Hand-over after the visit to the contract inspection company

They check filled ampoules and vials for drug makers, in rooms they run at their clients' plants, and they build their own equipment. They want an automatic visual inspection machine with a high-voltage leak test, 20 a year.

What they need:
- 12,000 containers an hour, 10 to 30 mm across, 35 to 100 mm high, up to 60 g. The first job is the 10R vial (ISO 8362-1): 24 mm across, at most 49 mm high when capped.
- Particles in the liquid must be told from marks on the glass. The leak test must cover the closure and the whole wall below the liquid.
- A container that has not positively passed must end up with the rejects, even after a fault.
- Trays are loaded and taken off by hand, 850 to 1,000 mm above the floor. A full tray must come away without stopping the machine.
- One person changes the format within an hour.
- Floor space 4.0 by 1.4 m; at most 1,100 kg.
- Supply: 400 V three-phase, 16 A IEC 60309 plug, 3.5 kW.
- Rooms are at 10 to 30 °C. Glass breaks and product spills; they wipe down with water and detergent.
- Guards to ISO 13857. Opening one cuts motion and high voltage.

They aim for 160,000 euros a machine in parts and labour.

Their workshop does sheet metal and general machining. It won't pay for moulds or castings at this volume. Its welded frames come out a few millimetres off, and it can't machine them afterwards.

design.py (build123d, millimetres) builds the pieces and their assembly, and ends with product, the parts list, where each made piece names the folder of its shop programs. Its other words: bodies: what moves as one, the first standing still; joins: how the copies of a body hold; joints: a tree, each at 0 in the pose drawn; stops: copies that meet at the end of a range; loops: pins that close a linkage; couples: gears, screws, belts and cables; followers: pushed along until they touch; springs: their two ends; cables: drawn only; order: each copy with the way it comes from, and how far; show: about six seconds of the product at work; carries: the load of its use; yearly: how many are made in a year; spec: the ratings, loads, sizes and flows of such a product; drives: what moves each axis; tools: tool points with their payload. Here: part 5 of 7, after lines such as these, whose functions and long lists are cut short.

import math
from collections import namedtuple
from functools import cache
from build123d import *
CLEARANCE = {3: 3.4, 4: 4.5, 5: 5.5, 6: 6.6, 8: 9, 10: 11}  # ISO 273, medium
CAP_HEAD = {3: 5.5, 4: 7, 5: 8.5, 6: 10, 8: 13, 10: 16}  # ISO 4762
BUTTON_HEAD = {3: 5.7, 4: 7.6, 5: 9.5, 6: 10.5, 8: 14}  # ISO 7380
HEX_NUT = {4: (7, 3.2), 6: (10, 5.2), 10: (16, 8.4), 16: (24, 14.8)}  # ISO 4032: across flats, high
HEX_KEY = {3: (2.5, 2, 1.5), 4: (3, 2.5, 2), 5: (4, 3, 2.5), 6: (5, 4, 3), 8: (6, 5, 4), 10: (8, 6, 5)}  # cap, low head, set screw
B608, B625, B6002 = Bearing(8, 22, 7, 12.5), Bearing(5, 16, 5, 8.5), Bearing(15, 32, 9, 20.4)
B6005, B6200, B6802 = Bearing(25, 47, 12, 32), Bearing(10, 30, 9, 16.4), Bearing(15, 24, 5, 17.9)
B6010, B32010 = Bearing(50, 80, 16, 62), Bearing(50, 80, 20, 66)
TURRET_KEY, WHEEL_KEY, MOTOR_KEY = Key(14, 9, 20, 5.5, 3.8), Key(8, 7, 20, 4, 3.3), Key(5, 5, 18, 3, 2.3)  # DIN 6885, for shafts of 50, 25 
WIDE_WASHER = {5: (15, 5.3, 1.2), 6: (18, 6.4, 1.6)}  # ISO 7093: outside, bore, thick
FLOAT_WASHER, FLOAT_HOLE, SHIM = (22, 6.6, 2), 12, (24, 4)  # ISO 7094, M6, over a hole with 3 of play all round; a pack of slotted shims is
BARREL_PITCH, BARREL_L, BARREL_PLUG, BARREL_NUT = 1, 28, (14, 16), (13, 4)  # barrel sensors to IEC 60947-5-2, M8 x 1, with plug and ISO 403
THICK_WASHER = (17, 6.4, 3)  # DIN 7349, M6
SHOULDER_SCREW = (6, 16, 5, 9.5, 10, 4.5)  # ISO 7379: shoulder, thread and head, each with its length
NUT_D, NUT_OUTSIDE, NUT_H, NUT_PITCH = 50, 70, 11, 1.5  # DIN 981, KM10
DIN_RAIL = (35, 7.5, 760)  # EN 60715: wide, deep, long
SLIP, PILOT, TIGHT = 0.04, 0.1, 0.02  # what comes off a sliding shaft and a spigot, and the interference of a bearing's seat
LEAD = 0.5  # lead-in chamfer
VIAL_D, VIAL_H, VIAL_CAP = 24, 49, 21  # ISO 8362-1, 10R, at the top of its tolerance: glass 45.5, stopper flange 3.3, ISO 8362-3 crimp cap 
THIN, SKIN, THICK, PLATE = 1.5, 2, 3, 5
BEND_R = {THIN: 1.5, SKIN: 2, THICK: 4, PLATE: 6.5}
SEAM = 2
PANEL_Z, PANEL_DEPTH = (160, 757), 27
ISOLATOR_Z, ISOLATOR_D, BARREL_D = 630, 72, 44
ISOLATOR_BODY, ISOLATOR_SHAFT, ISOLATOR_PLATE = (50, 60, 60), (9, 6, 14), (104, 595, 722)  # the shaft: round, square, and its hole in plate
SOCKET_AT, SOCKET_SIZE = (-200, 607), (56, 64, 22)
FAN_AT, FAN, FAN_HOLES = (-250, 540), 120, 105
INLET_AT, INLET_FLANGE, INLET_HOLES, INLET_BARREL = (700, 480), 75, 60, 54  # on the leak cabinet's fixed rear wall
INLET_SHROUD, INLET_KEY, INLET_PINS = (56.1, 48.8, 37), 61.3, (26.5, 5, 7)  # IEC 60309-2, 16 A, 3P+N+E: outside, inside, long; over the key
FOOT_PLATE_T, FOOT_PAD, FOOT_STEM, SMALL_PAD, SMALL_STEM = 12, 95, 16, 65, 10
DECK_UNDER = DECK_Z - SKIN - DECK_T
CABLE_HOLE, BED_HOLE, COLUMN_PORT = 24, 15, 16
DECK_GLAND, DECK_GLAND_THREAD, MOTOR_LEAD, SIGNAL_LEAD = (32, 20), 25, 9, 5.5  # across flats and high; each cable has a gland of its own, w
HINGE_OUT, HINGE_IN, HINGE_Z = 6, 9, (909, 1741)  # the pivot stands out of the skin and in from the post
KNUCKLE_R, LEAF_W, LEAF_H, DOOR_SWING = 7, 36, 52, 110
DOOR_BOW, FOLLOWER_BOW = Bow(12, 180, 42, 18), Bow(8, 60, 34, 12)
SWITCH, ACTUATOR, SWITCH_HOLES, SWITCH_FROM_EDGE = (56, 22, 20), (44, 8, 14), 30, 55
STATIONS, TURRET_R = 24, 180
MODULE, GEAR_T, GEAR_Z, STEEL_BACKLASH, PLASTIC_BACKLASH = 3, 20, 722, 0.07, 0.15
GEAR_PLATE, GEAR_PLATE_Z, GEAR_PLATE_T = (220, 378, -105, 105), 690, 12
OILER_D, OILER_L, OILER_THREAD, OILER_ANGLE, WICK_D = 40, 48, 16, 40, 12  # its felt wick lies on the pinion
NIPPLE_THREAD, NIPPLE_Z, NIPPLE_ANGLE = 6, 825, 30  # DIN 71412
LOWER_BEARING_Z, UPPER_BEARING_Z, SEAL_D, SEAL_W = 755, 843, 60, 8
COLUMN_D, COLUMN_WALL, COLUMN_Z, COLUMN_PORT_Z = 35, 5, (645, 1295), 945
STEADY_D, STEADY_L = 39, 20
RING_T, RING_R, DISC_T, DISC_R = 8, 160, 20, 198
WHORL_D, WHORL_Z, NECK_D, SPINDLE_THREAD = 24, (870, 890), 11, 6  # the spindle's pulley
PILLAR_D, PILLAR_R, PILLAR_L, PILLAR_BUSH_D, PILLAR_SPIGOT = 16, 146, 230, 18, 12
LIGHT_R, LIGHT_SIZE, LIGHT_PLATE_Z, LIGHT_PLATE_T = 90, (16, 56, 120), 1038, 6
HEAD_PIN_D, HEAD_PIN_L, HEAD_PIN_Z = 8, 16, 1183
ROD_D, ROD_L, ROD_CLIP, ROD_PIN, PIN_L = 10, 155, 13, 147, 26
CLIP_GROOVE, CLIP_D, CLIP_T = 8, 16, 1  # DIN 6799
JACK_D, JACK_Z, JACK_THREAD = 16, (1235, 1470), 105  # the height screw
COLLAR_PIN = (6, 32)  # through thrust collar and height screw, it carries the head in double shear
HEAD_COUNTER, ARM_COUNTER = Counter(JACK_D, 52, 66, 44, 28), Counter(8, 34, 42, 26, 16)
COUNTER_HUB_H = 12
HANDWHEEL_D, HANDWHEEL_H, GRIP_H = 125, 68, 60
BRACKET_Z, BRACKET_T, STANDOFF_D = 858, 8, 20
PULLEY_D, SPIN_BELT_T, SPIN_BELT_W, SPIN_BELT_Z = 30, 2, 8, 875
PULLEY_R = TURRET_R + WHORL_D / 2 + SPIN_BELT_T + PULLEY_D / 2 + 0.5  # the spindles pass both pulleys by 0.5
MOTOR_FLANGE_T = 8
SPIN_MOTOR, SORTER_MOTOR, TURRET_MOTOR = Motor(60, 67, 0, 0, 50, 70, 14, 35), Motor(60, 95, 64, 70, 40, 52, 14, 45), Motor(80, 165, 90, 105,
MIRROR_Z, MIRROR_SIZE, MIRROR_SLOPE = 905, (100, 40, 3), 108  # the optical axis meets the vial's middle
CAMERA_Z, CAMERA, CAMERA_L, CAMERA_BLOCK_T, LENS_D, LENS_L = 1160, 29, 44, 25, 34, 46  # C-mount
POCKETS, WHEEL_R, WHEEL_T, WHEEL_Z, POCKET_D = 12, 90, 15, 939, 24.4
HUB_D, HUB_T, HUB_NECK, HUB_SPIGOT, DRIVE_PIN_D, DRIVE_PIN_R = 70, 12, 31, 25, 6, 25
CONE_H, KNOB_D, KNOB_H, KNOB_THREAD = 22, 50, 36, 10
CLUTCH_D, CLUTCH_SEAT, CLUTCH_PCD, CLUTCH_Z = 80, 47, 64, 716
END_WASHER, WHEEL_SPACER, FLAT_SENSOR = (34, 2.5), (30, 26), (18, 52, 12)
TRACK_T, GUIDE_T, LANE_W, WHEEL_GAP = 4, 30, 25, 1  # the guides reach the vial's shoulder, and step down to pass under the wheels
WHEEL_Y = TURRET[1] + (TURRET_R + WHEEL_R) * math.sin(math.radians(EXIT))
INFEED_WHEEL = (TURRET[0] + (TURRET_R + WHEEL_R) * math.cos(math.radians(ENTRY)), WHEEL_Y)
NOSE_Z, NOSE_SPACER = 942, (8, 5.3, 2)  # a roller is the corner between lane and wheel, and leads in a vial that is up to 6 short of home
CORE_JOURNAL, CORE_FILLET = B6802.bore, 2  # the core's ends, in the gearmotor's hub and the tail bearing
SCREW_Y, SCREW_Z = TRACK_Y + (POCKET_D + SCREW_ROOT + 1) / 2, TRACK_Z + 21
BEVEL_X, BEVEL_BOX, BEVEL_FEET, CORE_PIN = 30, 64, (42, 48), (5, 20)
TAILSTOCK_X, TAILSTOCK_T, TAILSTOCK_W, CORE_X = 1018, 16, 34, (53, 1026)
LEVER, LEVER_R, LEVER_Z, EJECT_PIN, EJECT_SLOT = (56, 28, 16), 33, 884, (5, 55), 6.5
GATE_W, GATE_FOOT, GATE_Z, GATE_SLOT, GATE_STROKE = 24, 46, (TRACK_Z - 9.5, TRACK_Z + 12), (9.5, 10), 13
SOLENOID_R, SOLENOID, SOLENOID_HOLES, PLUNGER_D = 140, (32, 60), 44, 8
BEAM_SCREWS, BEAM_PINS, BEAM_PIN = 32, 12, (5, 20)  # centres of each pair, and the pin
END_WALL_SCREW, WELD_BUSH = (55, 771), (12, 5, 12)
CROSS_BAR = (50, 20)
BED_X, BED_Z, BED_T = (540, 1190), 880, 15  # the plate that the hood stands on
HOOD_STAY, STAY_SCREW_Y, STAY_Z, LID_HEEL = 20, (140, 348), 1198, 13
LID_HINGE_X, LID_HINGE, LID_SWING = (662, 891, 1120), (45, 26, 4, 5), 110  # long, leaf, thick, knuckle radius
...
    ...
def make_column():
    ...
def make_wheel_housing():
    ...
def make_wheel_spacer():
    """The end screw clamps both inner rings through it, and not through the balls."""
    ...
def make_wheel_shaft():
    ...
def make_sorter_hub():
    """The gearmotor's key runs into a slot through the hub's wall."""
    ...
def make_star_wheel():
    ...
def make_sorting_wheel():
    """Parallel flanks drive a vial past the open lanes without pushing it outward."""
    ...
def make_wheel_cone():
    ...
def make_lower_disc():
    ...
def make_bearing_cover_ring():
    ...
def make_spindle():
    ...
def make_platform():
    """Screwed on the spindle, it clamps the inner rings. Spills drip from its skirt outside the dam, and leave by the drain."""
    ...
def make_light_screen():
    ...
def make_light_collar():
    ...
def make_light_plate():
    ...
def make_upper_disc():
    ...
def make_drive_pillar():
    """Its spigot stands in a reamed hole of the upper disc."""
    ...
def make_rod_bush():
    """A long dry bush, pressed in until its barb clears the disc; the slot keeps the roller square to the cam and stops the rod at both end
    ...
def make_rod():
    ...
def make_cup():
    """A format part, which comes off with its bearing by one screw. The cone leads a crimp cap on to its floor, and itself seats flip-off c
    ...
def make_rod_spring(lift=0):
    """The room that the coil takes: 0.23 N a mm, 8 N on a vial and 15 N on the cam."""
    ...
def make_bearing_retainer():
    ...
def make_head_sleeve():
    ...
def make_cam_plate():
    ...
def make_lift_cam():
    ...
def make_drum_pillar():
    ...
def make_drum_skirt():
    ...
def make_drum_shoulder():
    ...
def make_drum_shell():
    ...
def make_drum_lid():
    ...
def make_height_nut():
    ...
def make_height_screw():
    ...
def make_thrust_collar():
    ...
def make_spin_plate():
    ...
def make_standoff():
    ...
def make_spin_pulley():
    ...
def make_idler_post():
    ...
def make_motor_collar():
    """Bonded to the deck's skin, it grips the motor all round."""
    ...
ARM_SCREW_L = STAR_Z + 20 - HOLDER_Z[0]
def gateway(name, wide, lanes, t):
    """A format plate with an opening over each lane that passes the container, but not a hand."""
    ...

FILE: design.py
def belt_table(name, length):
    half = CONVEYOR_W / 2
    return folded_length(name, [(half, -28), (half, 0), (-half, 0), (-half, -28)], SKIN, length)


def make_slider_bed():
    return belt_table("Slider bed", size(SLIDER_X))

def make_loading_plate():
    """Flush with the belt. A full tray slides on to it from the operator's side; its slide is lifted, and it is drawn back from under the vials while its follower is held.
    The slots let the plate follow the tail roller."""
    with BuildPart() as piece:
        add(belt_table("Loading plate", size(LOADING_X)))
        with BuildSketch(front_view("Loading plate")), Locations(*((x, AT["Slider bed screw"][0].position.Z) for x in LOADING_SCREW_X)):
            SlotCenterToCenter(2 * TAKE_UP, CLEARANCE[4])
        extrude(amount=CONVEYOR_W, both=True, mode=CUT)
    return piece.part


def make_conveyor_end_cover():
    with BuildPart() as piece:
        pan(size(END_COVER_X), CONVEYOR_W, 50, SKIN, sides=(90, 180, 270))
        screw_holes(piece, "Conveyor end cover")
    return piece.part


def roller_block_outline():
    half = ROLLER_BLOCK[1] / 2
    span(-half, ROLLER_BLOCK[0], -half, half, 8)


def bearing_block(travel):
    with BuildPart() as piece:
        with BuildSketch():
            roller_block_outline()
            with Locations(*((x, 0) for x in ROLLER_BLOCK_HOLES)):
                if travel:
                    SlotCenterToCenter(2 * travel, CLEARANCE[6], mode=CUT)
                else:
                    Circle(CLEARANCE[6] / 2, mode=CUT)
            Circle(B6002.outside / 2 - 4, mode=CUT)
        extrude(amount=ROLLER_BLOCK[2])
        seat(B6002.outside - TIGHT, -B6002.width, 0, at(0, 0, 0, DOWN))
    return piece.part


def make_roller_bearing_block():
    return bearing_block(TAKE_UP)


def make_head_bearing_block():
    """The head roller stays where it clears the transfer lip."""
    return bearing_block(0)


def make_jack_lug():
    return plain_bar("Jack lug", *JACK_LUG)


TAIL_SHAFT_L = size(INFEED_Y) + 2 * (B6002.width + 1)


def make_tail_shaft():
    return round_bar("Tail shaft", B6002.bore - SLIP / 2, TAIL_SHAFT_L)


def make_head_shaft():
    return round_bar("Head shaft", B6002.bore - SLIP / 2, TAIL_SHAFT_L + WORM_BOX_W + 14)


def make_belt_roller():
    spigot, deep, run = ROLLER_SPIGOT[0], ROLLER_SPIGOT[1] + 1, CROWN[1] - ROLLER_CONE_L
    end = [(ROLLER_BORE, deep), (spigot, deep), (spigot, 0, LEAD), (ROLLER_JOINT_D, 0, LEAD), (ROLLER_D, run)]
    with BuildPart() as piece:
        revolve(profile(*end, *((d, ROLLER_L - z, *edge) for d, z, *edge in end[::-1])), Axis.Z)
    return piece.part


def make_roller_cone():
    """Its bore is relieved under the spigot, which the press fit closes."""
    spigot, deep, relief = ROLLER_SPIGOT[0] + SPIGOT_TIGHT, ROLLER_SPIGOT[1], B6002.bore + 1
    with BuildPart() as piece:
        revolve(profile((relief, -deep), (spigot, -deep, 1), (spigot, 0), (ROLLER_JOINT_D, 0, LEAD), (CROWN[0], ROLLER_CONE_L, LEAD), (B6002.bore, ROLLER_CONE_L, LEAD),
                        (B6002.bore, 1), (relief, 0)), Axis.Z)
        screw_holes(piece, "Roller cone")
    return piece.part


FUNNEL_START, FUNNEL_EDGE = SHELF_X[2] + 1, (size(INFEED_Y) - BELT_W + 10) / 2


def make_front_funnel_guide():
    """Brings the vials over to the lane, and is its front wall up to the wheel."""
    outer, inner, lane, tip = INFEED_Y[0], INFEED_Y[0] + FUNNEL_EDGE, WHEEL_Y - LANE_W / 2, INFEED_WHEEL[0] - WHEEL_R - 2 * WHEEL_GAP
    face = outline((FUNNEL_START, outer), (tip, outer, 3), (tip, lane, 3), (FRONT_FUNNEL[1], lane, 30), (FRONT_FUNNEL[0], inner, 60), (FUNNEL_START, inner))
    return flat_piece("Front funnel guide", plan, face, FUNNEL_T)


def make_rear_funnel_guide():
    """Leads the vials on to the agitator; its tip strips the rim."""
    outer, inner, end = INFEED_Y[1], INFEED_Y[1] - FUNNEL_EDGE, AGITATOR_X - BAY_OPENING
    tip = polar(AGITATOR_BAY, 180, AGITATOR_AT)
    with BuildSketch() as sketch:
        add(outline((TRAY_DOOR[1], outer, 3), (end, outer), (end, tip[1]), tip, (REAR_FUNNEL, inner, 60), (TRAY_DOOR[1] + 2 * DOOR_LEAD, inner, 20), (TRAY_DOOR[1], inner + DOOR_LEAD, 3)))
        round_holes([AGITATOR_AT], 2 * AGITATOR_BAY)
        fillet(sketch.vertices().sort_by_distance((*tip, 0))[0], 0.5)
    return flat_piece("Rear funnel guide", plan, sketch.face(), FUNNEL_T)


def make_agitator():
    with BuildPart() as piece:
        boss(AGITATOR_D, 0, AGITATOR_T, Pos(AGITATOR_THROW, 0))
        seat(AGITATOR_MOTOR.shaft, 0, AGITATOR_T)
        keyway(AGITATOR_MOTOR.shaft, MOTOR_KEY, 0, AGITATOR_T)
    return piece.part


def make_agitator_plate():
    (wide, deep, tongue), rear = AGITATOR_PLATE, INFEED_Y[1] - AGITATOR_AT[1]
    half = [(tongue / 2, -tongue / 2, 12), (tongue / 2, rear - deep, 12), (wide / 2, rear - deep, 5), (wide / 2, rear - 1, 2)]
    with BuildPart() as piece:
        with BuildSketch():
            add(outline(*half, *((-x, y, r) for x, y, r in half[::-1])))
            Circle((AGITATOR_MOTOR.pilot + PILOT) / 2, mode=CUT)
        extrude(amount=BRACKET_T)
        screw_holes(piece, "Agitator plate")
    return piece.part


def make_infeed_tunnel():
    """With its gateway, it stops a hand that comes in along the belt 207 short of the infeed wheel."""
    along, across, edge = size(TUNNEL_X) / 2, size(INFEED_Y) / 2 + SKIN, BEND_R[SKIN] + SKIN
    with BuildPart() as piece:
        pan(2 * along, 2 * across, TUNNEL_TOP - SIDE_TOP + TUNNEL_LAP, SKIN, sides=(90, 270))
        flange(0, along, 2 * (across - edge), TUNNEL_TOP - SIDE_TOP - FUNNEL_T - SEAM, SKIN)
        with BuildSketch(end_view("Infeed tunnel")):
            span(WHEEL_Y - GATEWAY[0] / 2, WHEEL_Y + GATEWAY[0] / 2, SIDE_TOP, GATEWAY[1], 4)
            with Locations(tuple(AT["Skin grommet"][1].position)[1:]):
                Circle(CABLE_HOLE / 2)
        extrude(amount=along, mode=CUT)
        with BuildSketch(plan("Infeed tunnel")), Locations(tuple(AT["Infeed sensor"][0].position)[:2]):
            SlotOverall(30, 8, rotation=90)  # the sensor looks through it
        extrude(amount=-SKIN, mode=CUT)
        screw_holes(piece, "Infeed tunnel")
    return piece.part


def make_infeed_gateway():
    return gateway("Infeed gateway", GATE_PLATE[0], [WHEEL_Y], PLATE)


def make_loading_shelf():
    """Its edge guides a tray on to the loading plate; trays and followers are laid down on it."""
    tip, _, edge = (x - SHELF_X[1] for x in SHELF_X)
    with BuildPart() as piece:
        extrude(Plane.XZ * outline((0, 0), (edge, 0), (edge, SHELF_T), (tip, SHELF_T), (tip, SHELF_T - SHELF_LIP)), size(SHELF_Y) / 2, both=True)
        screw_holes(piece, "Loading shelf")
    return piece.part


def make_stop_rail_spacer():
    return sleeve("Stop rail spacer", STANDOFF_D, CLEARANCE[5], STOP_RAIL_LIFT, 0)


def make_tray_stop_rail():
    return plain_bar("Tray stop rail", STOP_RAIL[0], size(SHELF_Y), STOP_RAIL[1])


# ---------------------------------------------------------------- bought parts


@cache
def screw_shape(kind, d, length, grip):
    cap_key, low_key, set_key = HEX_KEY[d]
    shank = [(0, -length), (d, -length, min(0.12 * d, 0.6))]
    with BuildPart() as piece:
        if kind == CAP:
            top, key = d, cap_key
            revolve(profile(*shank, (d, 0), (CAP_HEAD[d], 0), (CAP_HEAD[d], top, 0.1 * d), (0, top)), Axis.Z)
        elif kind == BUTTON:
            top, key = 0.55 * d, low_key
            revolve(profile(*shank, (d, 0), (BUTTON_HEAD[d], 0), (BUTTON_HEAD[d], 0.15 * top), (0.8 * BUTTON_HEAD[d], 0.6 * top), (0.85 * d, top), (0, top)), Axis.Z)
        elif kind == SUNK:
            top, key = 0, low_key
            revolve(profile(*shank, (d, -0.62 * d), (2.24 * d, 0), (0, 0)), Axis.Z)
        elif kind == GRUB:
            top, key = 0, set_key
            revolve(profile(*shank, (d, 0), (0, 0)), Axis.Z)
        elif kind == THUMB:  # head to DIN 464, M4
            top, key = 9.5, 0
            revolve(profile(*shank, (d, 0), (2 * d, 0), (2 * d, top - 3.5), (4 * d, top - 3.5, 0.5), (4 * d, top, 0.5), (0, top)), Axis.Z)
        else:  # a captive panel screw, whose shoulder seats on the frame
            head, top, key = (27, 6, 8) if kind == LOCK else (13, 3, low_key)
            revolve(profile(*shank, (d, -grip), (d + 3, -grip), (d + 3, 0), (head, 0), (head, top / 3), (0.7 * head, top), (0, top)), Axis.Z)
        if key:
            with BuildSketch(Plane.XY.offset(top)):
                RegularPolygon(key / 2, 6, major_radius=False)
            extrude(amount=-(0.55 if kind == CAP else 0.4) * d, mode=CUT)
    return piece.part


def make_screw(name):
    screw = SCREWS[COMMON_SCREWS.get(name, [name])[0]]
    return screw_shape(screw.kind, screw.d, screw.length, screw.grip * (screw.kind in (LOCK, CAPTIVE)))


def make_nut(d, sizes=None):
    flats, high = sizes or HEX_NUT[d]
    with BuildPart() as piece:
        with BuildSketch():
            RegularPolygon(flats / 2, 6, major_radius=False)
            Circle(d / 2, mode=CUT)
        extrude(amount=high)
    return piece.part


STUD_L = 16


def make_earth_stud():
    with BuildPart() as piece:
        revolve(profile((0, 0), (12, 0), (12, 4), (6, 4), (6, STUD_L, 0.6), (0, STUD_L)), Axis.Z)
        with BuildSketch(Plane.XY.offset(4)):
            RegularPolygon(5, 6, major_radius=False)
        extrude(amount=5)
    return piece.part


def make_ball_bearing(b):
    return sleeve("Ball bearing", b.outside, b.bore, b.width, 0)


def make_inner_ring(b):
    return sleeve("Inner ring", b.split, b.bore, b.width, 0)


def make_outer_ring(b):
    with BuildPart() as piece:
        revolve(profile((b.split, 0), (b.outside, 0, 0.3), (b.outside, b.width, 0.3), (b.split, b.width)), Axis.Z)
    return piece.part


def make_drive_pin():
    return grooved_pin(DRIVE_PIN_D, 2 * HUB_T)


def make_roller_pin():
    return grooved_pin(B625.bore, PIN_L)


def make_head_pin():
    return grooved_pin(HEAD_PIN_D, HEAD_PIN_L)


def make_ejector_pin():
    return grooved_pin(*EJECT_PIN)


def make_core_pin():
    return grooved_pin(*CORE_PIN)


def make_dock_pin():
    return grooved_pin(*DOCK_PIN)


def make_collar_pin():
    return grooved_pin(*COLLAR_PIN)


def make_nose_spacer():
    return sleeve("Nose spacer", *NOSE_SPACER, 0)


def make_rod_clip():
    with BuildPart() as piece:
        with BuildSketch():
            Circle(CLIP_D / 2)
            Circle(CLIP_GROOVE / 2, mode=CUT)
            span(0, CLIP_D, -2.5, 2.5, mode=CUT)
        extrude(amount=CLIP_T)
    return piece.part


def make_turret_key():
    with BuildPart() as piece:
        Box(TURRET_KEY.w, TURRET_KEY.length, TURRET_KEY.h, align=BASE)
    return piece.part


def make_wheel_key():
    with BuildPart() as piece:
        with BuildSketch():
            SlotOverall(WHEEL_KEY.length, WHEEL_KEY.w, rotation=90)
        extrude(amount=WHEEL_KEY.h)
    return piece.part


def make_lock_nut():
    with BuildPart() as piece:
        revolve(profile((NUT_D, 0), (NUT_OUTSIDE, 0), (NUT_OUTSIDE, NUT_H - 3), (NUT_OUTSIDE - 9, NUT_H), (NUT_D, NUT_H)), Axis.Z)
        with PolarLocations(NUT_OUTSIDE / 2, 4):
            Box(5, 6, NUT_H, align=BASE, mode=CUT)
    return piece.part


def make_end_washer():
    return sleeve("End washer", END_WASHER[0], CLEARANCE[8], END_WASHER[1], 0)


def make_washer(sizes):
    return sleeve("Washer", *sizes, 0)


def make_shim_pack():
    with BuildPart() as piece:
        with BuildSketch():
            Circle(SHIM[0] / 2)
            with Locations((0, -SHIM[0] / 2)):
                SlotCenterToCenter(SHIM[0], CLEARANCE[6], rotation=90, mode=CUT)
        extrude(amount=SHIM[1])
    return piece.part


def make_shoe_screw():
    d, length, thread_d, thread_l, head, head_h = SHOULDER_SCREW
    with BuildPart() as piece:
        revolve(profile((0, -thread_l), (thread_d, -thread_l, 0.6), (thread_d, 0), (d, 0), (d, length), (head, length), (head, length + head_h, LEAD), (0, length + head_h)), Axis.Z)
        with BuildSketch(Plane.XY.offset(length + head_h)):
            RegularPolygon(1.5, 6, major_radius=False)
        extrude(amount=-2.5, mode=CUT)
    return piece.part


NIPPLE_STUD = 8


def make_grease_nipple():
    with BuildPart() as piece:
        revolve(profile((2, -NIPPLE_STUD), (NIPPLE_THREAD, -NIPPLE_STUD, 0.6), (NIPPLE_THREAD, 3), (4.5, 5.5), (6.5, 7.5), (4, 10), (2, 10)), Axis.Z)
        with BuildSketch():
            RegularPolygon(3.5, 6, major_radius=False)
            Circle(1, mode=CUT)
        extrude(amount=3)
    return piece.part


def make_gear_oiler():
    top = GEAR_TOP - GEAR_PLATE_Z
    with BuildPart() as piece:
        revolve(profile((0, -OILER_L), (OILER_D, -OILER_L, 3), (OILER_D, 0, 3), (OILER_THREAD, 0), (OILER_THREAD, GEAR_PLATE_T + 2), (WICK_D, GEAR_PLATE_T + 2), (WICK_D, top), (0, top)), Axis.Z)
    return piece.part


def make_lip_seal():
    return sleeve("Lip seal", B32010.outside, SEAL_D, SEAL_W)


def make_steady_bush():
    return sleeve("Steady bush", STEADY_D, COLUMN_D + 0.08, STEADY_L)


def make_pillar_bush():
    return sleeve("Pillar bush", PILLAR_BUSH_D, PILLAR_D + 0.1, DISC_T, 0.3)


def grommet(hole, deep, wall):
    with BuildPart() as piece:
        revolve(profile((hole - 2 * wall, -deep), (hole, -deep), (hole, 0), (hole + 4, 0), (hole + 4, 2, 1), (hole - 2 * wall, 2)), Axis.Z)
    return piece.part


def make_deck_gland(lead):
    flats, high = DECK_GLAND
    with BuildPart() as piece:
        revolve(profile((0, -SENSOR_STUD), (DECK_GLAND_THREAD, -SENSOR_STUD, 1), (DECK_GLAND_THREAD, 0), (flats - 2, 0), (flats - 2, high, 5), (0, high)), Axis.Z)
        with BuildSketch():
            RegularPolygon(flats / 2, 6, major_radius=False)
        extrude(amount=6)
        bore(lead, -SENSOR_STUD, high)
    return piece.part


def make_bed_grommet():
    return grommet(BED_HOLE, BED_T, 1.5)


def make_end_plate_grommet():
    return grommet(BED_HOLE, CROSS_BAR[1], 1.5)


def make_skin_grommet():
    return grommet(CABLE_HOLE, 2 * SKIN, 2)


def make_column_grommet():
    return grommet(COLUMN_PORT, COLUMN_WALL, 1)


def make_board_spacer():
    return sleeve("Board spacer", 6, CLEARANCE[3], BOARD_LIFT, 0)


FOOT_THREAD = (70, 150)


def levelling_foot(pad, stem):
    with BuildPart() as piece:
        revolve(profile((0, 0), (pad - 6, 0), (pad - 6, 4), (pad, 4), (pad, 0.15 * pad), (0.8 * pad, 0.24 * pad), (1.6 * stem, 0.31 * pad), (stem, 0.36 * pad), (stem, FOOT_THREAD[1], 1),
                        (0, FOOT_THREAD[1])), Axis.Z)
        with BuildSketch(Plane.XY.offset(48)):
            RegularPolygon(0.9 * stem, 6, major_radius=False)
        extrude(amount=stem + 2)
    return piece.part


def make_levelling_foot():
    return levelling_foot(FOOT_PAD, FOOT_STEM)


def make_small_levelling_foot():
    return levelling_foot(SMALL_PAD, SMALL_STEM)


def make_isolator():
    wide, high, deep = ISOLATOR_BODY
    with BuildPart() as piece:
        block(-wide / 2, wide / 2, -high / 2, high / 2, -deep, 0)
        bore(ISOLATOR_SHAFT[0] + 0.1, -20, 0)
        bore(ISOLATOR_SHAFT[2] + 0.1, -20, -16)
        screw_holes(piece, "Isolator")
    return piece.part


def make_isolator_shaft():
    d, square, collar = ISOLATOR_SHAFT
    with BuildPart() as piece:
        boss(d, -20, 0)
        boss(collar, -20, -16)
        Box(square - PILOT, square - PILOT, PANEL_DEPTH + 18, align=BASE)
    return piece.part


def make_isolator_bezel():
    with BuildPart() as piece:
        with BuildSketch():
            RegularPolygon(ISOLATOR_D / 2 + 3, 6)
            fillet(vertices(), 6)
        extrude(amount=8)
        taper(50, 48, 8, 18, mode=Mode.ADD)
        bore(12, 0, 18)
        screw_holes(piece, "Isolator bezel")
    return piece.part


def make_isolator_knob():
    with BuildPart() as piece:
        revolve(profile((0, 1), (11.9, 1), (11.9, 18), (ISOLATOR_D - 4, 18), (ISOLATOR_D - 8, 28, 2), (0, 28)), Axis.Z)
        with BuildSketch(Plane.XY.offset(28)):
            SlotOverall(ISOLATOR_D - 14, 16, rotation=90)
        extrude(amount=20, taper=5)
        Box(ISOLATOR_SHAFT[1], ISOLATOR_SHAFT[1], 20, align=BASE, mode=CUT)
    return piece.part


def make_service_socket():
    wide, high, deep = SOCKET_SIZE
    with BuildPart() as piece:
        with BuildSketch():
            RectangleRounded(wide, high, 5)
        extrude(amount=6)
        boss(BARREL_D, -24, deep - 4)
        with BuildSketch(Plane.XY.offset(deep - 4)):  # the sprung flap
            Circle(BARREL_D / 2 + 3)
            RectangleRounded(22, high + 4, 4)
            with Locations((0, -14)):
                SlotOverall(wide + 2, 9)
        extrude(amount=4)
        screw_holes(piece, "Service socket")
    return piece.part


def make_mains_inlet():
    (outside, inside, long), (circle, pin, earth) = INLET_SHROUD, INLET_PINS
    with BuildPart() as piece:
        with BuildSketch():
            RectangleRounded(INLET_FLANGE, INLET_FLANGE, 6)
        extrude(amount=6)
        boss(INLET_BARREL, -30, 0)
        boss(outside, 6, 6 + long)
        block(-3, 3, outside / 2 - INLET_KEY, 0, 6, 6 + long)
        bore(inside, 6, 6 + long)
        for k in range(5):
            boss(pin if k else earth, 6, 5 + long, Pos(*polar(circle / 2, 72 * k - 90)))
        screw_holes(piece, "Mains inlet")
    return piece.part


def make_cabinet_fan():
    with BuildPart() as piece:
        with BuildSketch():
            RectangleRounded(FAN, FAN, 6)
            Circle(FAN / 2 - 3, mode=CUT)
            Circle(22)
            with PolarLocations(39, 5):
                Rectangle(40, 3)
        extrude(amount=25)
        screw_holes(piece, "Cabinet fan")
    return piece.part


def pin_leaf(name, hand):
    """The half of a lift-off hinge that is screwed to the post: knuckle, pin and the lug that stops the door."""
    stop = [(turn(-DOOR_SWING) * Pos(x, y)).position for x, y in ((3, -KNUCKLE_R), (10, -KNUCKLE_R), (10, -KNUCKLE_R - 3), (3, -KNUCKLE_R - 3))]
    with BuildPart() as piece:
        with BuildSketch():
            Circle(KNUCKLE_R)
            span(-hand * HINGE_IN, hand * (THICK - HINGE_IN), 0, 48)
            add(outline((0, 0), *((hand * p.X, p.Y) for p in stop[1:])))
        extrude(amount=-LEAF_H)
        extrude(outline(*((hand * p.X, p.Y) for p in stop)), 8)
        boss(7.9, 0, 30)
        screw_holes(piece, name)
    return piece.part


def door_leaf(name, hand):
    with BuildPart() as piece:
        extrude(outline((hand * LEAF_W, PANE_OUT), (-hand * KNUCKLE_R, PANE_OUT, KNUCKLE_R), (-hand * KNUCKLE_R, -KNUCKLE_R, KNUCKLE_R), (hand * LEAF_W, -KNUCKLE_R, 4)), LEAF_H)
        bore(8, 0, 32)
        screw_holes(piece, name)
    return piece.part


def make_left_hinge_pin_leaf():
    return pin_leaf("Left hinge pin leaf", 1)


def make_left_hinge_door_leaf():
    return door_leaf("Left hinge door leaf", 1)


def make_right_hinge_pin_leaf():
    return pin_leaf("Right hinge pin leaf", -1)


def make_right_hinge_door_leaf():
    return door_leaf("Right hinge door leaf", -1)


def make_lid_hinge_fixed_leaf():
    length, leaf, t, r = LID_HINGE
    with BuildPart() as piece:
        block(-length / 2, length / 2, -leaf, -1, -r, t - r)
        boss(2 * r, -length / 2, length / 2, at(0, 0, 0, RIGHT))
        block(-length / 4, length / 4, -LID_HEEL - 2, r, -r, r, CUT)
        boss(4, -length / 2, length / 2, at(0, 0, 0, RIGHT))
        screw_holes(piece, "Lid hinge fixed leaf")
    return piece.part


def make_lid_hinge_moving_leaf():
    length, leaf, t, r = LID_HINGE
    with BuildPart() as piece:
        block(-length / 2, length / 2, r + 0.5, leaf, -r, t - r)
        block(-length / 4, length / 4, 0, leaf, -r, t - r)
        boss(2 * r, -length / 4, length / 4, at(0, 0, 0, RIGHT))
        extrude(Plane.YZ * (turn(-LID_SWING) * outline((0, -r), (0, t - r), (-LID_HEEL, t - r, 2), (-LID_HEEL, -r))), length / 4, both=True)  # the heel lands on the rail
        bore(4, -length / 2, length / 2, at(0, 0, 0, RIGHT))
        screw_holes(piece, "Lid hinge moving leaf")
    return piece.part


def switch_case(name, wide, deep, high):
    with BuildPart() as piece:
        with BuildSketch():
            span(-wide / 2, wide / 2, 0, deep, 2)
        extrude(amount=high)
        screw_holes(piece, name)
    return piece.part


def make_guard_switch():
    return switch_case("Guard switch", *SWITCH)


def make_switch_magnet():
    return switch_case("Switch magnet", *ACTUATOR)


def make_infeed_sensor():
    return plain_bar("Infeed sensor", *FLAT_SENSOR)


def make_clutch_sensor():
    return plain_bar("Clutch sensor", FLAT_SENSOR[1], FLAT_SENSOR[0], FLAT_SENSOR[2])


def make_pocket_sensor():
    return plain_bar("Pocket sensor", SENSOR_HOLES[0] + 12, SENSOR_HOLES[1] + 12, 20)


def make_barrel_sensor():
    with BuildPart() as piece:
        boss(SENSOR_THREAD, -BARREL_L, 0)
        boss(BARREL_PLUG[0], -BARREL_L - BARREL_PLUG[1], -BARREL_L)
    return piece.part


def make_mounting_rail():
    wide, deep, length = DIN_RAIL
    with BuildPart() as piece:
        with BuildSketch(Plane.YZ):
            span(-wide / 2, wide / 2, deep - 1, deep)
            span(-13.5, 13.5, 0, deep)
            span(-12.5, 12.5, 1, deep, mode=CUT)
        extrude(amount=length / 2, both=True)
        screw_holes(piece, "Mounting rail")
    return piece.part


def make_rail_unit(name):
    """A control unit whose spring clip grips the 35 mm rail."""
    _, wide, high, deep = RAIL_UNITS[name]
    with BuildPart() as piece:
        block(-wide / 2, wide / 2, -high / 2, high / 2, -5, 0.7 * deep)
        block(-wide / 2, wide / 2, -0.3 * high, 0.3 * high, 0, deep)
        block(-wide / 2, wide / 2, -DIN_RAIL[0] / 2, DIN_RAIL[0] / 2, -5, 0, CUT)
    return piece.part


def make_plate_unit(name):
    _, wide, high, deep = PLATE_UNITS[name]
    with BuildPart() as piece:
        Box(wide, high, deep, align=BASE)
        Box(wide, high + 36, 4, align=BASE)
        with Locations((0, 35, deep)), GridLocations(0, 10, 1, 5):
            Box(wide - 16, 4, 4, mode=CUT)
        screw_holes(piece, name)
    return piece.part


def motor_case(name, motor):
    """A servo motor, behind its gearbox if it has one; the mounting face is z = 0."""
    with BuildPart() as piece:
        with BuildSketch(Plane.XY.offset(-motor.gear_l)):
            RectangleRounded(motor.square, motor.square, 7)
        extrude(amount=-motor.length)
        if motor.gear_l:
            boss(motor.gear_d, -motor.gear_l, 0)
        else:
            with Locations((0, 0, -motor.length)), GridLocations(motor.square, motor.square, 2, 2):
                Box(20, 20, motor.length - MOTOR_FLANGE_T, align=BASE, mode=CUT)
        boss(motor.pilot - SLIP, 0, 3)
        bore(motor.shaft + 0.1, -20, 3)
        screw_holes(piece, name)
    return piece.part


def motor_shaft(motor):
    with BuildPart() as piece:
        revolve(profile((0, -20), (motor.shaft - SLIP / 2, -20), (motor.shaft - SLIP / 2, motor.shaft_l, LEAD), (0, motor.shaft_l)), Axis.Z)
    return piece.part


def make_turret_gearmotor():
    return motor_case("Turret gearmotor", TURRET_MOTOR)


def keyed_shaft(name, motor, key, shoulder=0):
    """A gearmotor's shaft with its key, and with a shoulder if a hub is clamped on it."""
    with BuildPart() as piece:
        add(motor_shaft(motor))
        if shoulder:
            boss(motor.shaft + 7, 4, shoulder)
        block(0, motor.shaft / 2 + key.h - key.sunk, (SLIP - key.w) / 2, (key.w - SLIP) / 2, motor.shaft_l - 1 - key.length, motor.shaft_l - 1)
        screw_holes(piece, name)
    return piece.part


def make_turret_gearmotor_shaft():
    return keyed_shaft("Turret gearmotor shaft", TURRET_MOTOR, WHEEL_KEY, GEAR_Z - GEAR_PLATE_Z)


def make_spin_motor():
    return motor_case("Spin motor", SPIN_MOTOR)


def make_spin_motor_shaft():
    return motor_shaft(SPIN_MOTOR)


def make_sorter_gearmotor():
    return motor_case("Sorter gearmotor", SORTER_MOTOR)


def make_sorter_gearmotor_shaft():
    return keyed_shaft("Sorter gearmotor shaft", SORTER_MOTOR, MOTOR_KEY)


def make_agitator_gearmotor():
    return motor_case("Agitator gearmotor", AGITATOR_MOTOR)


def make_agitator_gearmotor_shaft():
    return keyed_shaft("Agitator gearmotor shaft", AGITATOR_MOTOR, MOTOR_KEY, GUIDE_TOP + BRACKET_T - AGITATOR_Z - AGITATOR_T)


def make_screw_gearmotor():
    foot = BRACKET_Z - SCREW_Z
    with BuildPart() as piece:
        Box(BEVEL_BOX, BEVEL_BOX, BEVEL_BOX)
        chamfer(piece.edges().filter_by(Axis.X), 5)
        boss(BEVEL_BOX - 12, foot, 0)
        with BuildSketch(Plane.XY.offset(foot)):
            span(-BEVEL_BOX / 2, BEVEL_BOX / 2, -BEVEL_BOX / 2, BEVEL_FEET[1] + STANDOFF_D / 2, 8)
        extrude(amount=BRACKET_T)
        with BuildSketch(Plane.XY.offset(foot)):
            RectangleRounded(SPIN_MOTOR.square, SPIN_MOTOR.square, 7)
        extrude(amount=-112)
        bore(24.1, -5, BEVEL_BOX, at(0, 0, 0, RIGHT))
        screw_holes(piece, "Screw gearmotor")
    return piece.part


def make_screw_gearmotor_hub():
    axis, slot = at(0, 0, 0, RIGHT), CORE_PIN[0] + SLIP
    with BuildPart() as piece:
        boss(24, -5, BEVEL_BOX / 2 + 1, axis)
        boss(28, BEVEL_BOX / 2 + 1, BEVEL_BOX / 2 + 11, axis)
        bore(CORE_JOURNAL, CORE_X[0] - BEVEL_X, BEVEL_BOX, axis)
        block(COUPLING_X - BEVEL_X - 3, BEVEL_BOX, -slot / 2, slot / 2, -BEVEL_BOX, 0, CUT)  # drives the core's pin
        screw_holes(piece, "Screw gearmotor hub")
    return piece.part


WORM_MOTOR = (30, 42, 104, 235)  # the motor's offsets from the shaft and the flange, its diameter and its top

def make_belt_gearmotor():
    across, out, d, top = WORM_MOTOR
    with BuildPart() as piece:
        with BuildSketch():
            roller_block_outline()
        extrude(amount=BRACKET_T)
        with BuildSketch():
            span(-38, 38, -40, 57, 8)
        extrude(amount=WORM_BOX_W)
        boss(WORM_BOX_W, 30, 70, at(across, 0, out, REAR))
        boss(d, 70, top, at(across, 0, out, REAR))
        bore(24.1, 0, WORM_BOX_W)
        screw_holes(piece, "Belt gearmotor")
    return piece.part


def make_belt_gearmotor_hub():
    with BuildPart() as piece:
        revolve(profile((B6002.bore, 1), (24, 1), (24, WORM_BOX_W + 1), (28, WORM_BOX_W + 1), (28, WORM_BOX_W + 11), (B6002.bore, WORM_BOX_W + 11)), Axis.Z)
        screw_holes(piece, "Belt gearmotor hub")
    return piece.part


def make_overload_clutch():
    gear, top = GEAR_TOP - CLUTCH_Z, DECK_UNDER - CLUTCH_Z
    with BuildPart() as piece:
        revolve(profile((B6005.bore, 0), (CLUTCH_SEAT - SLIP, 0, 1), (CLUTCH_SEAT - SLIP, gear), (CLUTCH_D, gear), (CLUTCH_D, top - 3, 1), (HUB_NECK, top - 3), (HUB_NECK, top),
                        (B6005.bore, top, LEAD)), Axis.Z)
        keyway(B6005.bore, WHEEL_KEY, 0, top)
        screw_holes(piece, "Overload clutch")
    return piece.part


def lobed_grip(d, z0, z1):
    with BuildSketch(Plane.XY.offset(z0)) as grip:
        Circle(d / 2)
        with PolarLocations(0.6 * d, 5):
            Circle(0.21 * d, mode=CUT)
        fillet([v for v in grip.vertices() if abs(math.hypot(v.X, v.Y) - d / 2) < 0.01], 3)
    extrude(grip.sketch, z1 - z0)


KNOB_STUD = CONE_H + 16


def make_wheel_knob():
    with BuildPart() as piece:
        revolve(profile((0, -KNOB_STUD), (KNOB_THREAD, -KNOB_STUD, 0.6), (KNOB_THREAD, 0), (24, 0), (20, KNOB_H - 12), (0, KNOB_H - 12)), Axis.Z)
        lobed_grip(KNOB_D, KNOB_H - 12, KNOB_H)
    return piece.part


def make_star_knob():
    with BuildPart() as piece:
        boss(18, 0, STAR_H - 10)
        lobed_grip(STAR_D, STAR_H - 10, STAR_H)
        bore(ARM_SCREW_D, 0, ARM_SCREW_L + HOLDER_Z[0] - STAR_Z + 1)
        screw_holes(piece, "Star knob")
    return piece.part


def make_handwheel():
    with BuildPart() as piece:
        revolve(profile((JACK_D, 0), (32, 0), (34, 24), (60, 40), (HANDWHEEL_D, HANDWHEEL_H - 24, 3), (HANDWHEEL_D, HANDWHEEL_H, 4), (80, HANDWHEEL_H), (70, HANDWHEEL_H - 10),
                        (JACK_D, HANDWHEEL_H - 10)), Axis.Z)
        grip = Pos(*polar(HANDWHEEL_D / 2 - 13, 165), HANDWHEEL_H)
        taper(16, 22, 0, GRIP_H - 4, grip, Mode.ADD)
        taper(22, 16, GRIP_H - 4, GRIP_H, grip, Mode.ADD)
        screw_holes(piece, "Handwheel")
    return piece.part


def counter_case(name, counter):
    with BuildPart() as piece:
        with BuildSketch():
            RectangleRounded(counter.w, counter.l, 8)
        extrude(amount=counter.high)
        chamfer(piece.edges().group_by(Axis.Z)[-1], 2)
        bore(counter.hub - 3.9, 0, counter.high)
        screw_holes(piece, name)
    return piece.part


def counter_hub(name, counter):
    top = counter.high + COUNTER_HUB_H
    with BuildPart() as piece:
        revolve(profile((counter.bore, 0), (counter.hub - 4, 0), (counter.hub - 4, counter.high), (counter.hub, counter.high), (counter.hub, top), (counter.bore, top)), Axis.Z)
        screw_holes(piece, name)
    return piece.part


def make_head_counter():
    return counter_case("Head counter", HEAD_COUNTER)


def make_head_counter_hub():
    return counter_hub("Head counter hub", HEAD_COUNTER)


def make_arm_counter():
    return counter_case("Arm counter", ARM_COUNTER)


def make_arm_counter_hub():
    return counter_hub("Arm counter hub", ARM_COUNTER)


def make_vial():
    with BuildPart() as piece:
        revolve(profile((0, 0), (VIAL_D, 0, 1.5), (VIAL_D, 30), (16.5, 35), (16.5, VIAL_H - 7), (VIAL_CAP, VIAL_H - 7), (VIAL_CAP, VIAL_H, 0.5), (0, VIAL_H)), Axis.Z)
    return piece.part


def make_back_light():
    return plain_bar("Back light", *LIGHT_SIZE)


def make_camera():
    with BuildPart() as piece:
        Box(CAMERA, CAMERA, CAMERA_L, align=BASE)
        revolve(profile((0, -LENS_L + 2), (LENS_D - 6, -LENS_L + 2), (LENS_D - 4, -LENS_L), (LENS_D, -LENS_L), (LENS_D, -6), (25.4, -6), (25.4, 0), (0, 0)), Axis.Z)
        screw_holes(piece, "Camera")
    return piece.part


def make_mirror():
    return plain_bar("Mirror", *MIRROR_SIZE)


def endless_belt(wheels, t, wide):
    """Anticlockwise round wheels (x, y, radius of the belt's inner face); a negative radius is a wheel on the belt's back."""
    def face(out):
        ways = [math.degrees(math.atan2(b[1] - a[1], b[0] - a[0]) - math.acos((a[2] - b[2]) / math.dist(a[:2], b[:2]))) for a, b in zip(wheels, wheels[1:] + wheels[:1])]
        arcs = [[polar(r + out, ways[k - 1] + part * ((ways[k] - ways[k - 1]) % math.copysign(360, r)), centre) for part in (0, 0.5, 1)] for k, (*centre, r) in enumerate(wheels)]
        return upward(Face(Wire([edge for k, arc in enumerate(arcs) for edge in (Edge.make_line(arcs[k - 1][2], arc[0]), Edge.make_three_point_arc(*arc))])))

    with BuildPart() as piece:
        with BuildSketch():
            add(face(t))
            add(face(0), mode=CUT)
        extrude(amount=wide)
    return piece.part


def make_spin_belt():
    pulleys = [(u - PULLEY_R, v, PULLEY_D / 2) for u, v in (MOTOR_AT, IDLER_AT)]
    return endless_belt([*pulleys, (TURRET_R - PULLEY_R, 0, -WHORL_D / 2 - SPIN_BELT_T)], SPIN_BELT_T, SPIN_BELT_W)


def make_infeed_belt():
    return endless_belt([(s * size(ROLLER_X) / 2, 0, ROLLER_D / 2) for s in BOTH], BELT_T, BELT_W)


def make_ejector_motor():
    return motor_case("Ejector motor", SPIN_MOTOR)


def make_ejector_motor_shaft():
    return motor_shaft(SPIN_MOTOR)


ARMATURE = (12, -30, -5)  # diameter, lower and upper end


def make_gate_solenoid():
    d, low, top = ARMATURE
    with BuildPart() as piece:
        boss(SOLENOID[0], -SOLENOID[1], 0)
        with BuildSketch():
            SlotCenterToCenter(SOLENOID_HOLES, 12, rotation=90)
        extrude(amount=-4)
        bore(d + 0.1, low - GATE_STROKE, top)
        bore(PLUNGER_D + 0.1, top, 0)
        screw_holes(piece, "Gate solenoid")
    return piece.part


def make_gate_solenoid_plunger():
    with BuildPart() as piece:
        boss(*ARMATURE)
        boss(PLUNGER_D, ARMATURE[2], GATE_Z[0] - BED_UNDER)
        screw_holes(piece, "Gate solenoid plunger")
    return piece.part


def make_high_voltage_generator():
    with BuildPart() as piece:
        Box(*GENERATOR, align=BASE)
        Box(GENERATOR[0], GENERATOR[1] + 36, 4, align=BASE)
        boss(26, GENERATOR[2], GENERATOR[2] + HV_OUTLET[1], Pos(0, HV_OUTLET[0]))
        screw_holes(piece, "High voltage generator")
    return piece.part


SENSOR_STUD = 12


def make_ozone_sensor():
    with BuildPart() as piece:
        revolve(profile((0, -SENSOR_STUD), (SENSOR_THREAD, -SENSOR_STUD, 0.6), (SENSOR_THREAD, 0), (24, 0), (24, 32), (42, 32), (42, 50, 3), (0, 50)), Axis.Z)
    return piece.part


def make_flow_switch():
    with BuildPart() as piece:
        revolve(profile((0, -SENSOR_STUD), (SENSOR_THREAD, -SENSOR_STUD, 0.6), (SENSOR_THREAD, 0), (34, 0), (34, 40), (58, 40), (58, 60, 3), (26, 60), (26, 112), (20, 112), (20, 124, 2), (0, 124)), Axis.Z)
    return piece.part


def make_cable_gland():
    flats, high, way = GLAND
    with BuildPart() as piece:
        revolve(profile((0, -SENSOR_STUD), (GLAND_THREAD, -SENSOR_STUD, 1), (GLAND_THREAD, 0), (flats - 3, 0), (flats - 3, high, 4), (0, high)), Axis.Z)
        for low, top in ((0, 6), (10, high - 8)):
            with BuildSketch(Plane.XY.offset(low)):
                RegularPolygon(flats / 2, 6, major_radius=False)
            extrude(amount=top - low)
        bore(way, -SENSOR_STUD, high)
    return piece.part


def make_reject_flag():
    wide, length, high = FLAG
    with BuildPart() as piece:
        with BuildSketch():
            Circle(wide / 2)
            span(0, length, -high / 2, high / 2, 2)
            Circle(FOLLOWER_BOW.bar / 2, mode=CUT)
        extrude(amount=high)
    return piece.part


def make_weld_bush():
    return sleeve("Weld bush", *WELD_BUSH, 0)


def make_beam_pin():
    return grooved_pin(*BEAM_PIN)


def make_ozone_blower():
    level = DUCT_Z - BED_UNDER
    with BuildPart() as piece:
        boss(BLOWER_D, level - 45, 0)
        block(-BLOWER_D / 2 - 22, BLOWER_D / 2 + 22, -12, 12, -4, 0)
        boss(DUCT_D + 8, 0, BLOWER_D / 2 + 36, at(0, 0, level, REAR))
        bore(DUCT_D + 0.3, DUCT_Y[0] - BLOWER_AT[1], BLOWER_D, at(0, 0, level, REAR))
        bore(DUCT_D - 2 * SKIN, 0, BLOWER_D, at(0, 0, level, REAR))
        bore(DUCT_D, level - 28, 0)
        screw_holes(piece, "Ozone blower")
    return piece.part


def make_touch_screen():
    wide, high, deep = PANEL_PC
    with BuildPart() as piece:
        with BuildSketch():
            RectangleRounded(wide, high, 12)
        extrude(amount=deep)
        block(-152, 152, -90, 138, deep - 2, deep, CUT)  # 15 inch
        block(-20, wide / 2 - 20, -20, 20, 3, deep - 28, CUT)  # terminal room
        block(20, wide / 2 - 20, 10 - high / 2, 20, 3, deep - 28, CUT)
        bore(STAND_PORT, 0, 3)
        for spot in (STOP_AT, RESET_AT):
            bore(STOP_THREAD, deep - 30, deep, Pos(*spot))
        screw_holes(piece, "Touch screen")
    return piece.part


def make_emergency_stop_button():
    with BuildPart() as piece:
        revolve(profile((0, -STOP_DEEP), (STOP_THREAD, -STOP_DEEP), (STOP_THREAD, 0), (30, 0), (30, 12), (20, 12), (20, 18), (40, 18), (40, 30, 4), (0, 30)), Axis.Z)
    return piece.part


def make_reset_button():
    with BuildPart() as piece:
        revolve(profile((0, -STOP_DEEP), (STOP_THREAD, -STOP_DEEP), (STOP_THREAD, 0), (30, 0), (30, 12, 1), (24, 12), (24, 11), (0, 11)), Axis.Z)
    return piece.part


STOP_NUT = (30, STOP_THREAD, 8)


def make_stop_button_nut():
    return sleeve("Stop button nut", *STOP_NUT, 0)

# ---------------------------------------------------------------- assembly


def placed(name, piece):
    return [place * piece for place in AT[name]]


if __name__ == "__main__":
    assembly = Compound(children=[
        *placed("Cabin leg", make_cabin_leg()),  # Cabin leg
        *placed("Cabin foot plate", make_cabin_foot_plate()),  # Cabin foot plate
        *placed("Upper front rail", make_upper_front_rail()),  # Upper front rail
        *placed("Upper side rail", make_upper_side_rail()),  # Upper side rail
        *placed("Lower front rail", make_lower_front_rail()),  # Lower front rail
        *placed("Lower side rail", make_lower_side_rail()),  # Lower side rail
        *placed("Cabin floor", make_cabin_floor()),  # Cabin floor
        *placed("Deck", make_deck()),  # Deck
        *placed("Deck skin", make_deck_skin()),  # Deck skin
        *placed("Deck screw", make_screw("Deck screw")),  # Deck screw
        *placed("Motor gland", make_deck_gland(MOTOR_LEAD)),  # Motor gland
        *placed("Signal gland", make_deck_gland(SIGNAL_LEAD)),  # Signal gland
        *placed("Motor collar", make_motor_collar()),  # Motor collar
        *placed("Infeed dock", make_infeed_dock()),  # Infeed dock
        *placed("Leak dock", make_leak_dock()),  # Leak dock
        *placed("Dock pin", make_dock_pin()),  # Dock pin
        *placed("Corner post", make_corner_post()),  # Corner post
        *placed("Front lintel", make_front_lintel()),  # Front lintel
        *placed("Side lintel", make_side_lintel()),  # Side lintel
        *placed("Roof", make_roof()),  # Roof
        *placed("Post screw", make_screw("Post screw")),  # Post screw
        *placed("Front panel", make_front_panel()),  # Front panel
        *placed("Rear panel", make_rear_panel()),  # Rear panel
        *placed("Plinth", make_plinth()),  # Plinth
        *placed("Right panel", make_right_panel()),  # Right panel
        *placed("Left panel", make_left_panel()),  # Left panel
        *placed("Panel fastener", make_screw("Panel fastener")),  # Panel fastener
        *placed("Plinth screw", make_screw("Plinth screw")),  # Plinth screw
        *placed("Isolator", make_isolator()),  # Isolator
        *placed("Isolator shaft", make_isolator_shaft()),  # Isolator shaft
        *placed("Isolator bezel", make_isolator_bezel()),  # Isolator bezel
        *placed("Isolator plate", make_isolator_plate()),  # Isolator plate
        *placed("Isolator knob", make_isolator_knob()),  # Isolator knob
        *placed("Service socket", make_service_socket()),  # Service socket
        *placed("Mains inlet", make_mains_inlet()),  # Mains inlet
        *placed("Fitting nut", make_nut(4)),  # Fitting nut
        *placed("Cabinet fan", make_cabinet_fan()),  # Cabinet fan
        *placed("Door pane", make_door_pane()),  # Door pane
        *placed("Side door pane", make_side_door_pane()),  # Side door pane
        *placed("Left hinge pin leaf", make_left_hinge_pin_leaf()),  # Left hinge pin leaf
        *placed("Left hinge door leaf", make_left_hinge_door_leaf()),  # Left hinge door leaf
        *placed("Right hinge pin leaf", make_right_hinge_pin_leaf()),  # Right hinge pin leaf
        *placed("Right hinge door leaf", make_right_hinge_door_leaf()),  # Right hinge door leaf
        *placed("Door handle", make_door_handle()),  # Door handle
        *placed("Handle rose", make_handle_rose()),  # Handle rose
        *placed("Handle screw", make_screw("Handle screw")),  # Handle screw
        *placed("Switch magnet", make_switch_magnet()),  # Switch magnet
        *placed("Guard switch", make_guard_switch()),  # Guard switch
        *placed("Switch screw", make_screw("Switch screw")),  # Switch screw
        *placed("Sill switch screw", make_screw("Sill switch screw")),  # Sill switch screw
        *placed("Right pane", make_right_pane()),  # Right pane
        *placed("Left pane", make_left_pane()),  # Left pane
        *placed("Pane block", make_pane_block()),  # Pane block
        *placed("Tapping pad", make_tapping_pad()),  # Tapping pad
        *placed("Light shield", make_light_shield()),  # Light shield
        *placed("Shield screw", make_screw("Shield screw")),  # Shield screw
        *placed("Sensor bar", make_sensor_bar()),  # Sensor bar
        *placed("Infeed sensor", make_infeed_sensor()),  # Infeed sensor
        *placed("Control plate", make_control_plate()),  # Control plate
        *placed("Mounting rail", make_mounting_rail()),  # Mounting rail
        *placed("Earth screw", make_screw("Earth screw")),  # Earth screw
        *placed("Breaker", make_rail_unit("Breaker")),  # Breaker
        *placed("Contactor", make_rail_unit("Contactor")),  # Contactor
        *placed("Terminal block", make_rail_unit("Terminal block")),  # Terminal block
        *placed("Control breaker", make_rail_unit("Control breaker")),  # Control breaker
        *placed("Power supply", make_rail_unit("Power supply")),  # Power supply
        *placed("Safety relay", make_rail_unit("Safety relay")),  # Safety relay
        *placed("PLC", make_rail_unit("PLC")),  # PLC
        *placed("Servo drive", make_plate_unit("Servo drive")),  # Servo drive
        *placed("Inverter", make_plate_unit("Inverter")),  # Inverter
        *placed("Vision computer", make_plate_unit("Vision computer")),  # Vision computer
        *placed("Turret housing", make_turret_housing()),  # Turret housing
        *placed("Turret bearing inner ring", make_inner_ring(B32010)),  # Turret bearing inner ring
        *placed("Turret bearing outer ring", make_outer_ring(B32010)),  # Turret bearing outer ring
        *placed("Lip seal", make_lip_seal()),  # Lip seal
        *placed("Grease nipple", make_grease_nipple()),  # Grease nipple
        *placed("Turret shaft", make_turret_shaft()),  # Turret shaft
        *placed("Steady bush", make_steady_bush()),  # Steady bush
        *placed("Gear spacer", make_gear_spacer()),  # Gear spacer
        *placed("Bearing spacer", make_bearing_spacer()),  # Bearing spacer
        *placed("Turret gear", make_turret_gear()),  # Turret gear
        *placed("Lock nut", make_lock_nut()),  # Lock nut
        *placed("Turret key", make_turret_key()),  # Turret key
        *placed("Wheel key", make_wheel_key()),  # Wheel key
        *placed("Gear plate", make_gear_plate()),  # Gear plate
        *placed("Column plate", make_column_plate()),  # Column plate
        *placed("Gear pillar", make_gear_pillar()),  # Gear pillar
        *placed("Gear plate screw", make_screw("Gear plate screw")),  # Gear plate screw
        *placed("Turret gearmotor", make_turret_gearmotor()),  # Turret gearmotor
        *placed("Turret gearmotor shaft", make_turret_gearmotor_shaft()),  # Turret gearmotor shaft
        *placed("Pinion", make_pinion()),  # Pinion
        *placed("Gear oiler", make_gear_oiler()),  # Gear oiler
        *placed("End washer", make_end_washer()),  # End washer
        *placed("End screw with thread lock", make_screw("End screw with thread lock")),  # End screw with thread lock
        *placed("Column foot", make_column_foot()),  # Column foot
        *placed("Column foot screw", make_screw("Column foot screw")),  # Column foot screw
        *placed("Column", make_column()),  # Column
        *placed("Column grommet", make_column_grommet()),  # Column grommet
        *placed("Column set screw", make_screw("Column set screw")),  # Column set screw
        *placed("Wheel housing", make_wheel_housing()),  # Wheel housing
        *placed("Wheel bearing inner ring", make_inner_ring(B6005)),  # Wheel bearing inner ring
        *placed("Wheel bearing outer ring", make_outer_ring(B6005)),  # Wheel bearing outer ring
        *placed("Wheel spacer", make_wheel_spacer()),  # Wheel spacer
        *placed("Wheel shaft", make_wheel_shaft()),  # Wheel shaft
        *placed("Sorter hub", make_sorter_hub()),  # Sorter hub
        *placed("Overload clutch", make_overload_clutch()),  # Overload clutch
        *placed("Wheel gear", make_wheel_gear()),  # Wheel gear
        *placed("Clutch sensor", make_clutch_sensor()),  # Clutch sensor
        *placed("Drive pin", make_drive_pin()),  # Drive pin
        *placed("Star wheel", make_star_wheel()),  # Star wheel
        *placed("Sorting wheel", make_sorting_wheel()),  # Sorting wheel
        *placed("Wheel cone", make_wheel_cone()),  # Wheel cone
        *placed("Wheel knob", make_wheel_knob()),  # Wheel knob
        *placed("Sorter knob", make_wheel_knob()),  # Sorter knob
        *placed("Lower disc", make_lower_disc()),  # Lower disc
        *placed("Bearing cover ring", make_bearing_cover_ring()),  # Bearing cover ring
        *placed("Spindle bearing inner ring", make_inner_ring(B608)),  # Spindle bearing inner ring
        *placed("Spindle bearing outer ring", make_outer_ring(B608)),  # Spindle bearing outer ring
        *placed("Spindle", make_spindle()),  # Spindle
        *placed("Platform", make_platform()),  # Platform
        *placed("Pillar bush", make_pillar_bush()),  # Pillar bush
        *placed("Light screen", make_light_screen()),  # Light screen
        *placed("Vial", make_vial()),  # Vial
        *placed("Light collar", make_light_collar()),  # Light collar
        *placed("Light plate", make_light_plate()),  # Light plate
        *placed("Back light", make_back_light()),  # Back light
        *placed("Upper disc", make_upper_disc()),  # Upper disc
        *placed("Drive pillar", make_drive_pillar()),  # Drive pillar
        *placed("Pillar washer", make_washer(THICK_WASHER)),  # Pillar washer
        *placed("Drive pillar screw", make_screw("Drive pillar screw")),  # Drive pillar screw
        *placed("Rod bush", make_rod_bush()),  # Rod bush
        *placed("Rod", make_rod()),  # Rod
        *placed("Rod clip", make_rod_clip()),  # Rod clip
        *placed("Cup", make_cup()),  # Cup
        *placed("Cup bearing", make_ball_bearing(B625)),  # Cup bearing
        *placed("Roller pin", make_roller_pin()),  # Roller pin
        *placed("Cam roller", make_ball_bearing(B625)),  # Cam roller
        *placed("Rod spring", make_rod_spring()),  # Rod spring
        *placed("Rod spring on vial", make_rod_spring(SPRINGS["Rod spring on vial"])),  # Rod spring on vial
        *placed("Rod spring at cam foot", make_rod_spring(SPRINGS["Rod spring at cam foot"])),  # Rod spring at cam foot
        *placed("Rod spring on ramp", make_rod_spring(SPRINGS["Rod spring on ramp"])),  # Rod spring on ramp
        *placed("Rod spring on dwell", make_rod_spring(SPRINGS["Rod spring on dwell"])),  # Rod spring on dwell
        *placed("Head bearing inner ring", make_inner_ring(B6010)),  # Head bearing inner ring
        *placed("Head bearing outer ring", make_outer_ring(B6010)),  # Head bearing outer ring
        *placed("Bearing retainer", make_bearing_retainer()),  # Bearing retainer
        *placed("Head sleeve", make_head_sleeve()),  # Head sleeve
        *placed("Cam plate", make_cam_plate()),  # Cam plate
        *placed("Lift cam", make_lift_cam()),  # Lift cam
        *placed("Cam plate screw", make_screw("Cam plate screw")),  # Cam plate screw
        *placed("Head pin", make_head_pin()),  # Head pin
        *placed("Drum pillar", make_drum_pillar()),  # Drum pillar
        *placed("Drum pillar screw", make_screw("Drum pillar screw")),  # Drum pillar screw
        *placed("Drum skirt", make_drum_skirt()),  # Drum skirt
        *placed("Drum shoulder", make_drum_shoulder()),  # Drum shoulder
        *placed("Drum shell", make_drum_shell()),  # Drum shell
        *placed("Drum lid", make_drum_lid()),  # Drum lid
        *placed("Height nut", make_height_nut()),  # Height nut
        *placed("Height screw", make_height_screw()),  # Height screw
        *placed("Thrust collar", make_thrust_collar()),  # Thrust collar
        *placed("Collar pin", make_collar_pin()),  # Collar pin
        *placed("Head counter", make_head_counter()),  # Head counter
        *placed("Head counter hub", make_head_counter_hub()),  # Head counter hub
        *placed("Handwheel", make_handwheel()),  # Handwheel
        *placed("Height set screw", make_screw("Height set screw")),  # Height set screw
        *placed("Spin plate", make_spin_plate()),  # Spin plate
        *placed("Standoff", make_standoff()),  # Standoff
        *placed("Standoff screw", make_screw("Standoff screw")),  # Standoff screw
        *placed("Spin motor", make_spin_motor()),  # Spin motor
        *placed("Spin motor shaft", make_spin_motor_shaft()),  # Spin motor shaft
        *placed("Spin pulley", make_spin_pulley()),  # Spin pulley
        *placed("Pulley set screw", make_screw("Pulley set screw")),  # Pulley set screw
        *placed("Idler post", make_idler_post()),  # Idler post
        *placed("Idler inner ring", make_inner_ring(B6200)),  # Idler inner ring
        *placed("Idler outer ring", make_outer_ring(B6200)),  # Idler outer ring
        *placed("Idler washer", make_washer(WIDE_WASHER[5])),  # Idler washer
        *placed("Spin belt", make_spin_belt()),  # Spin belt
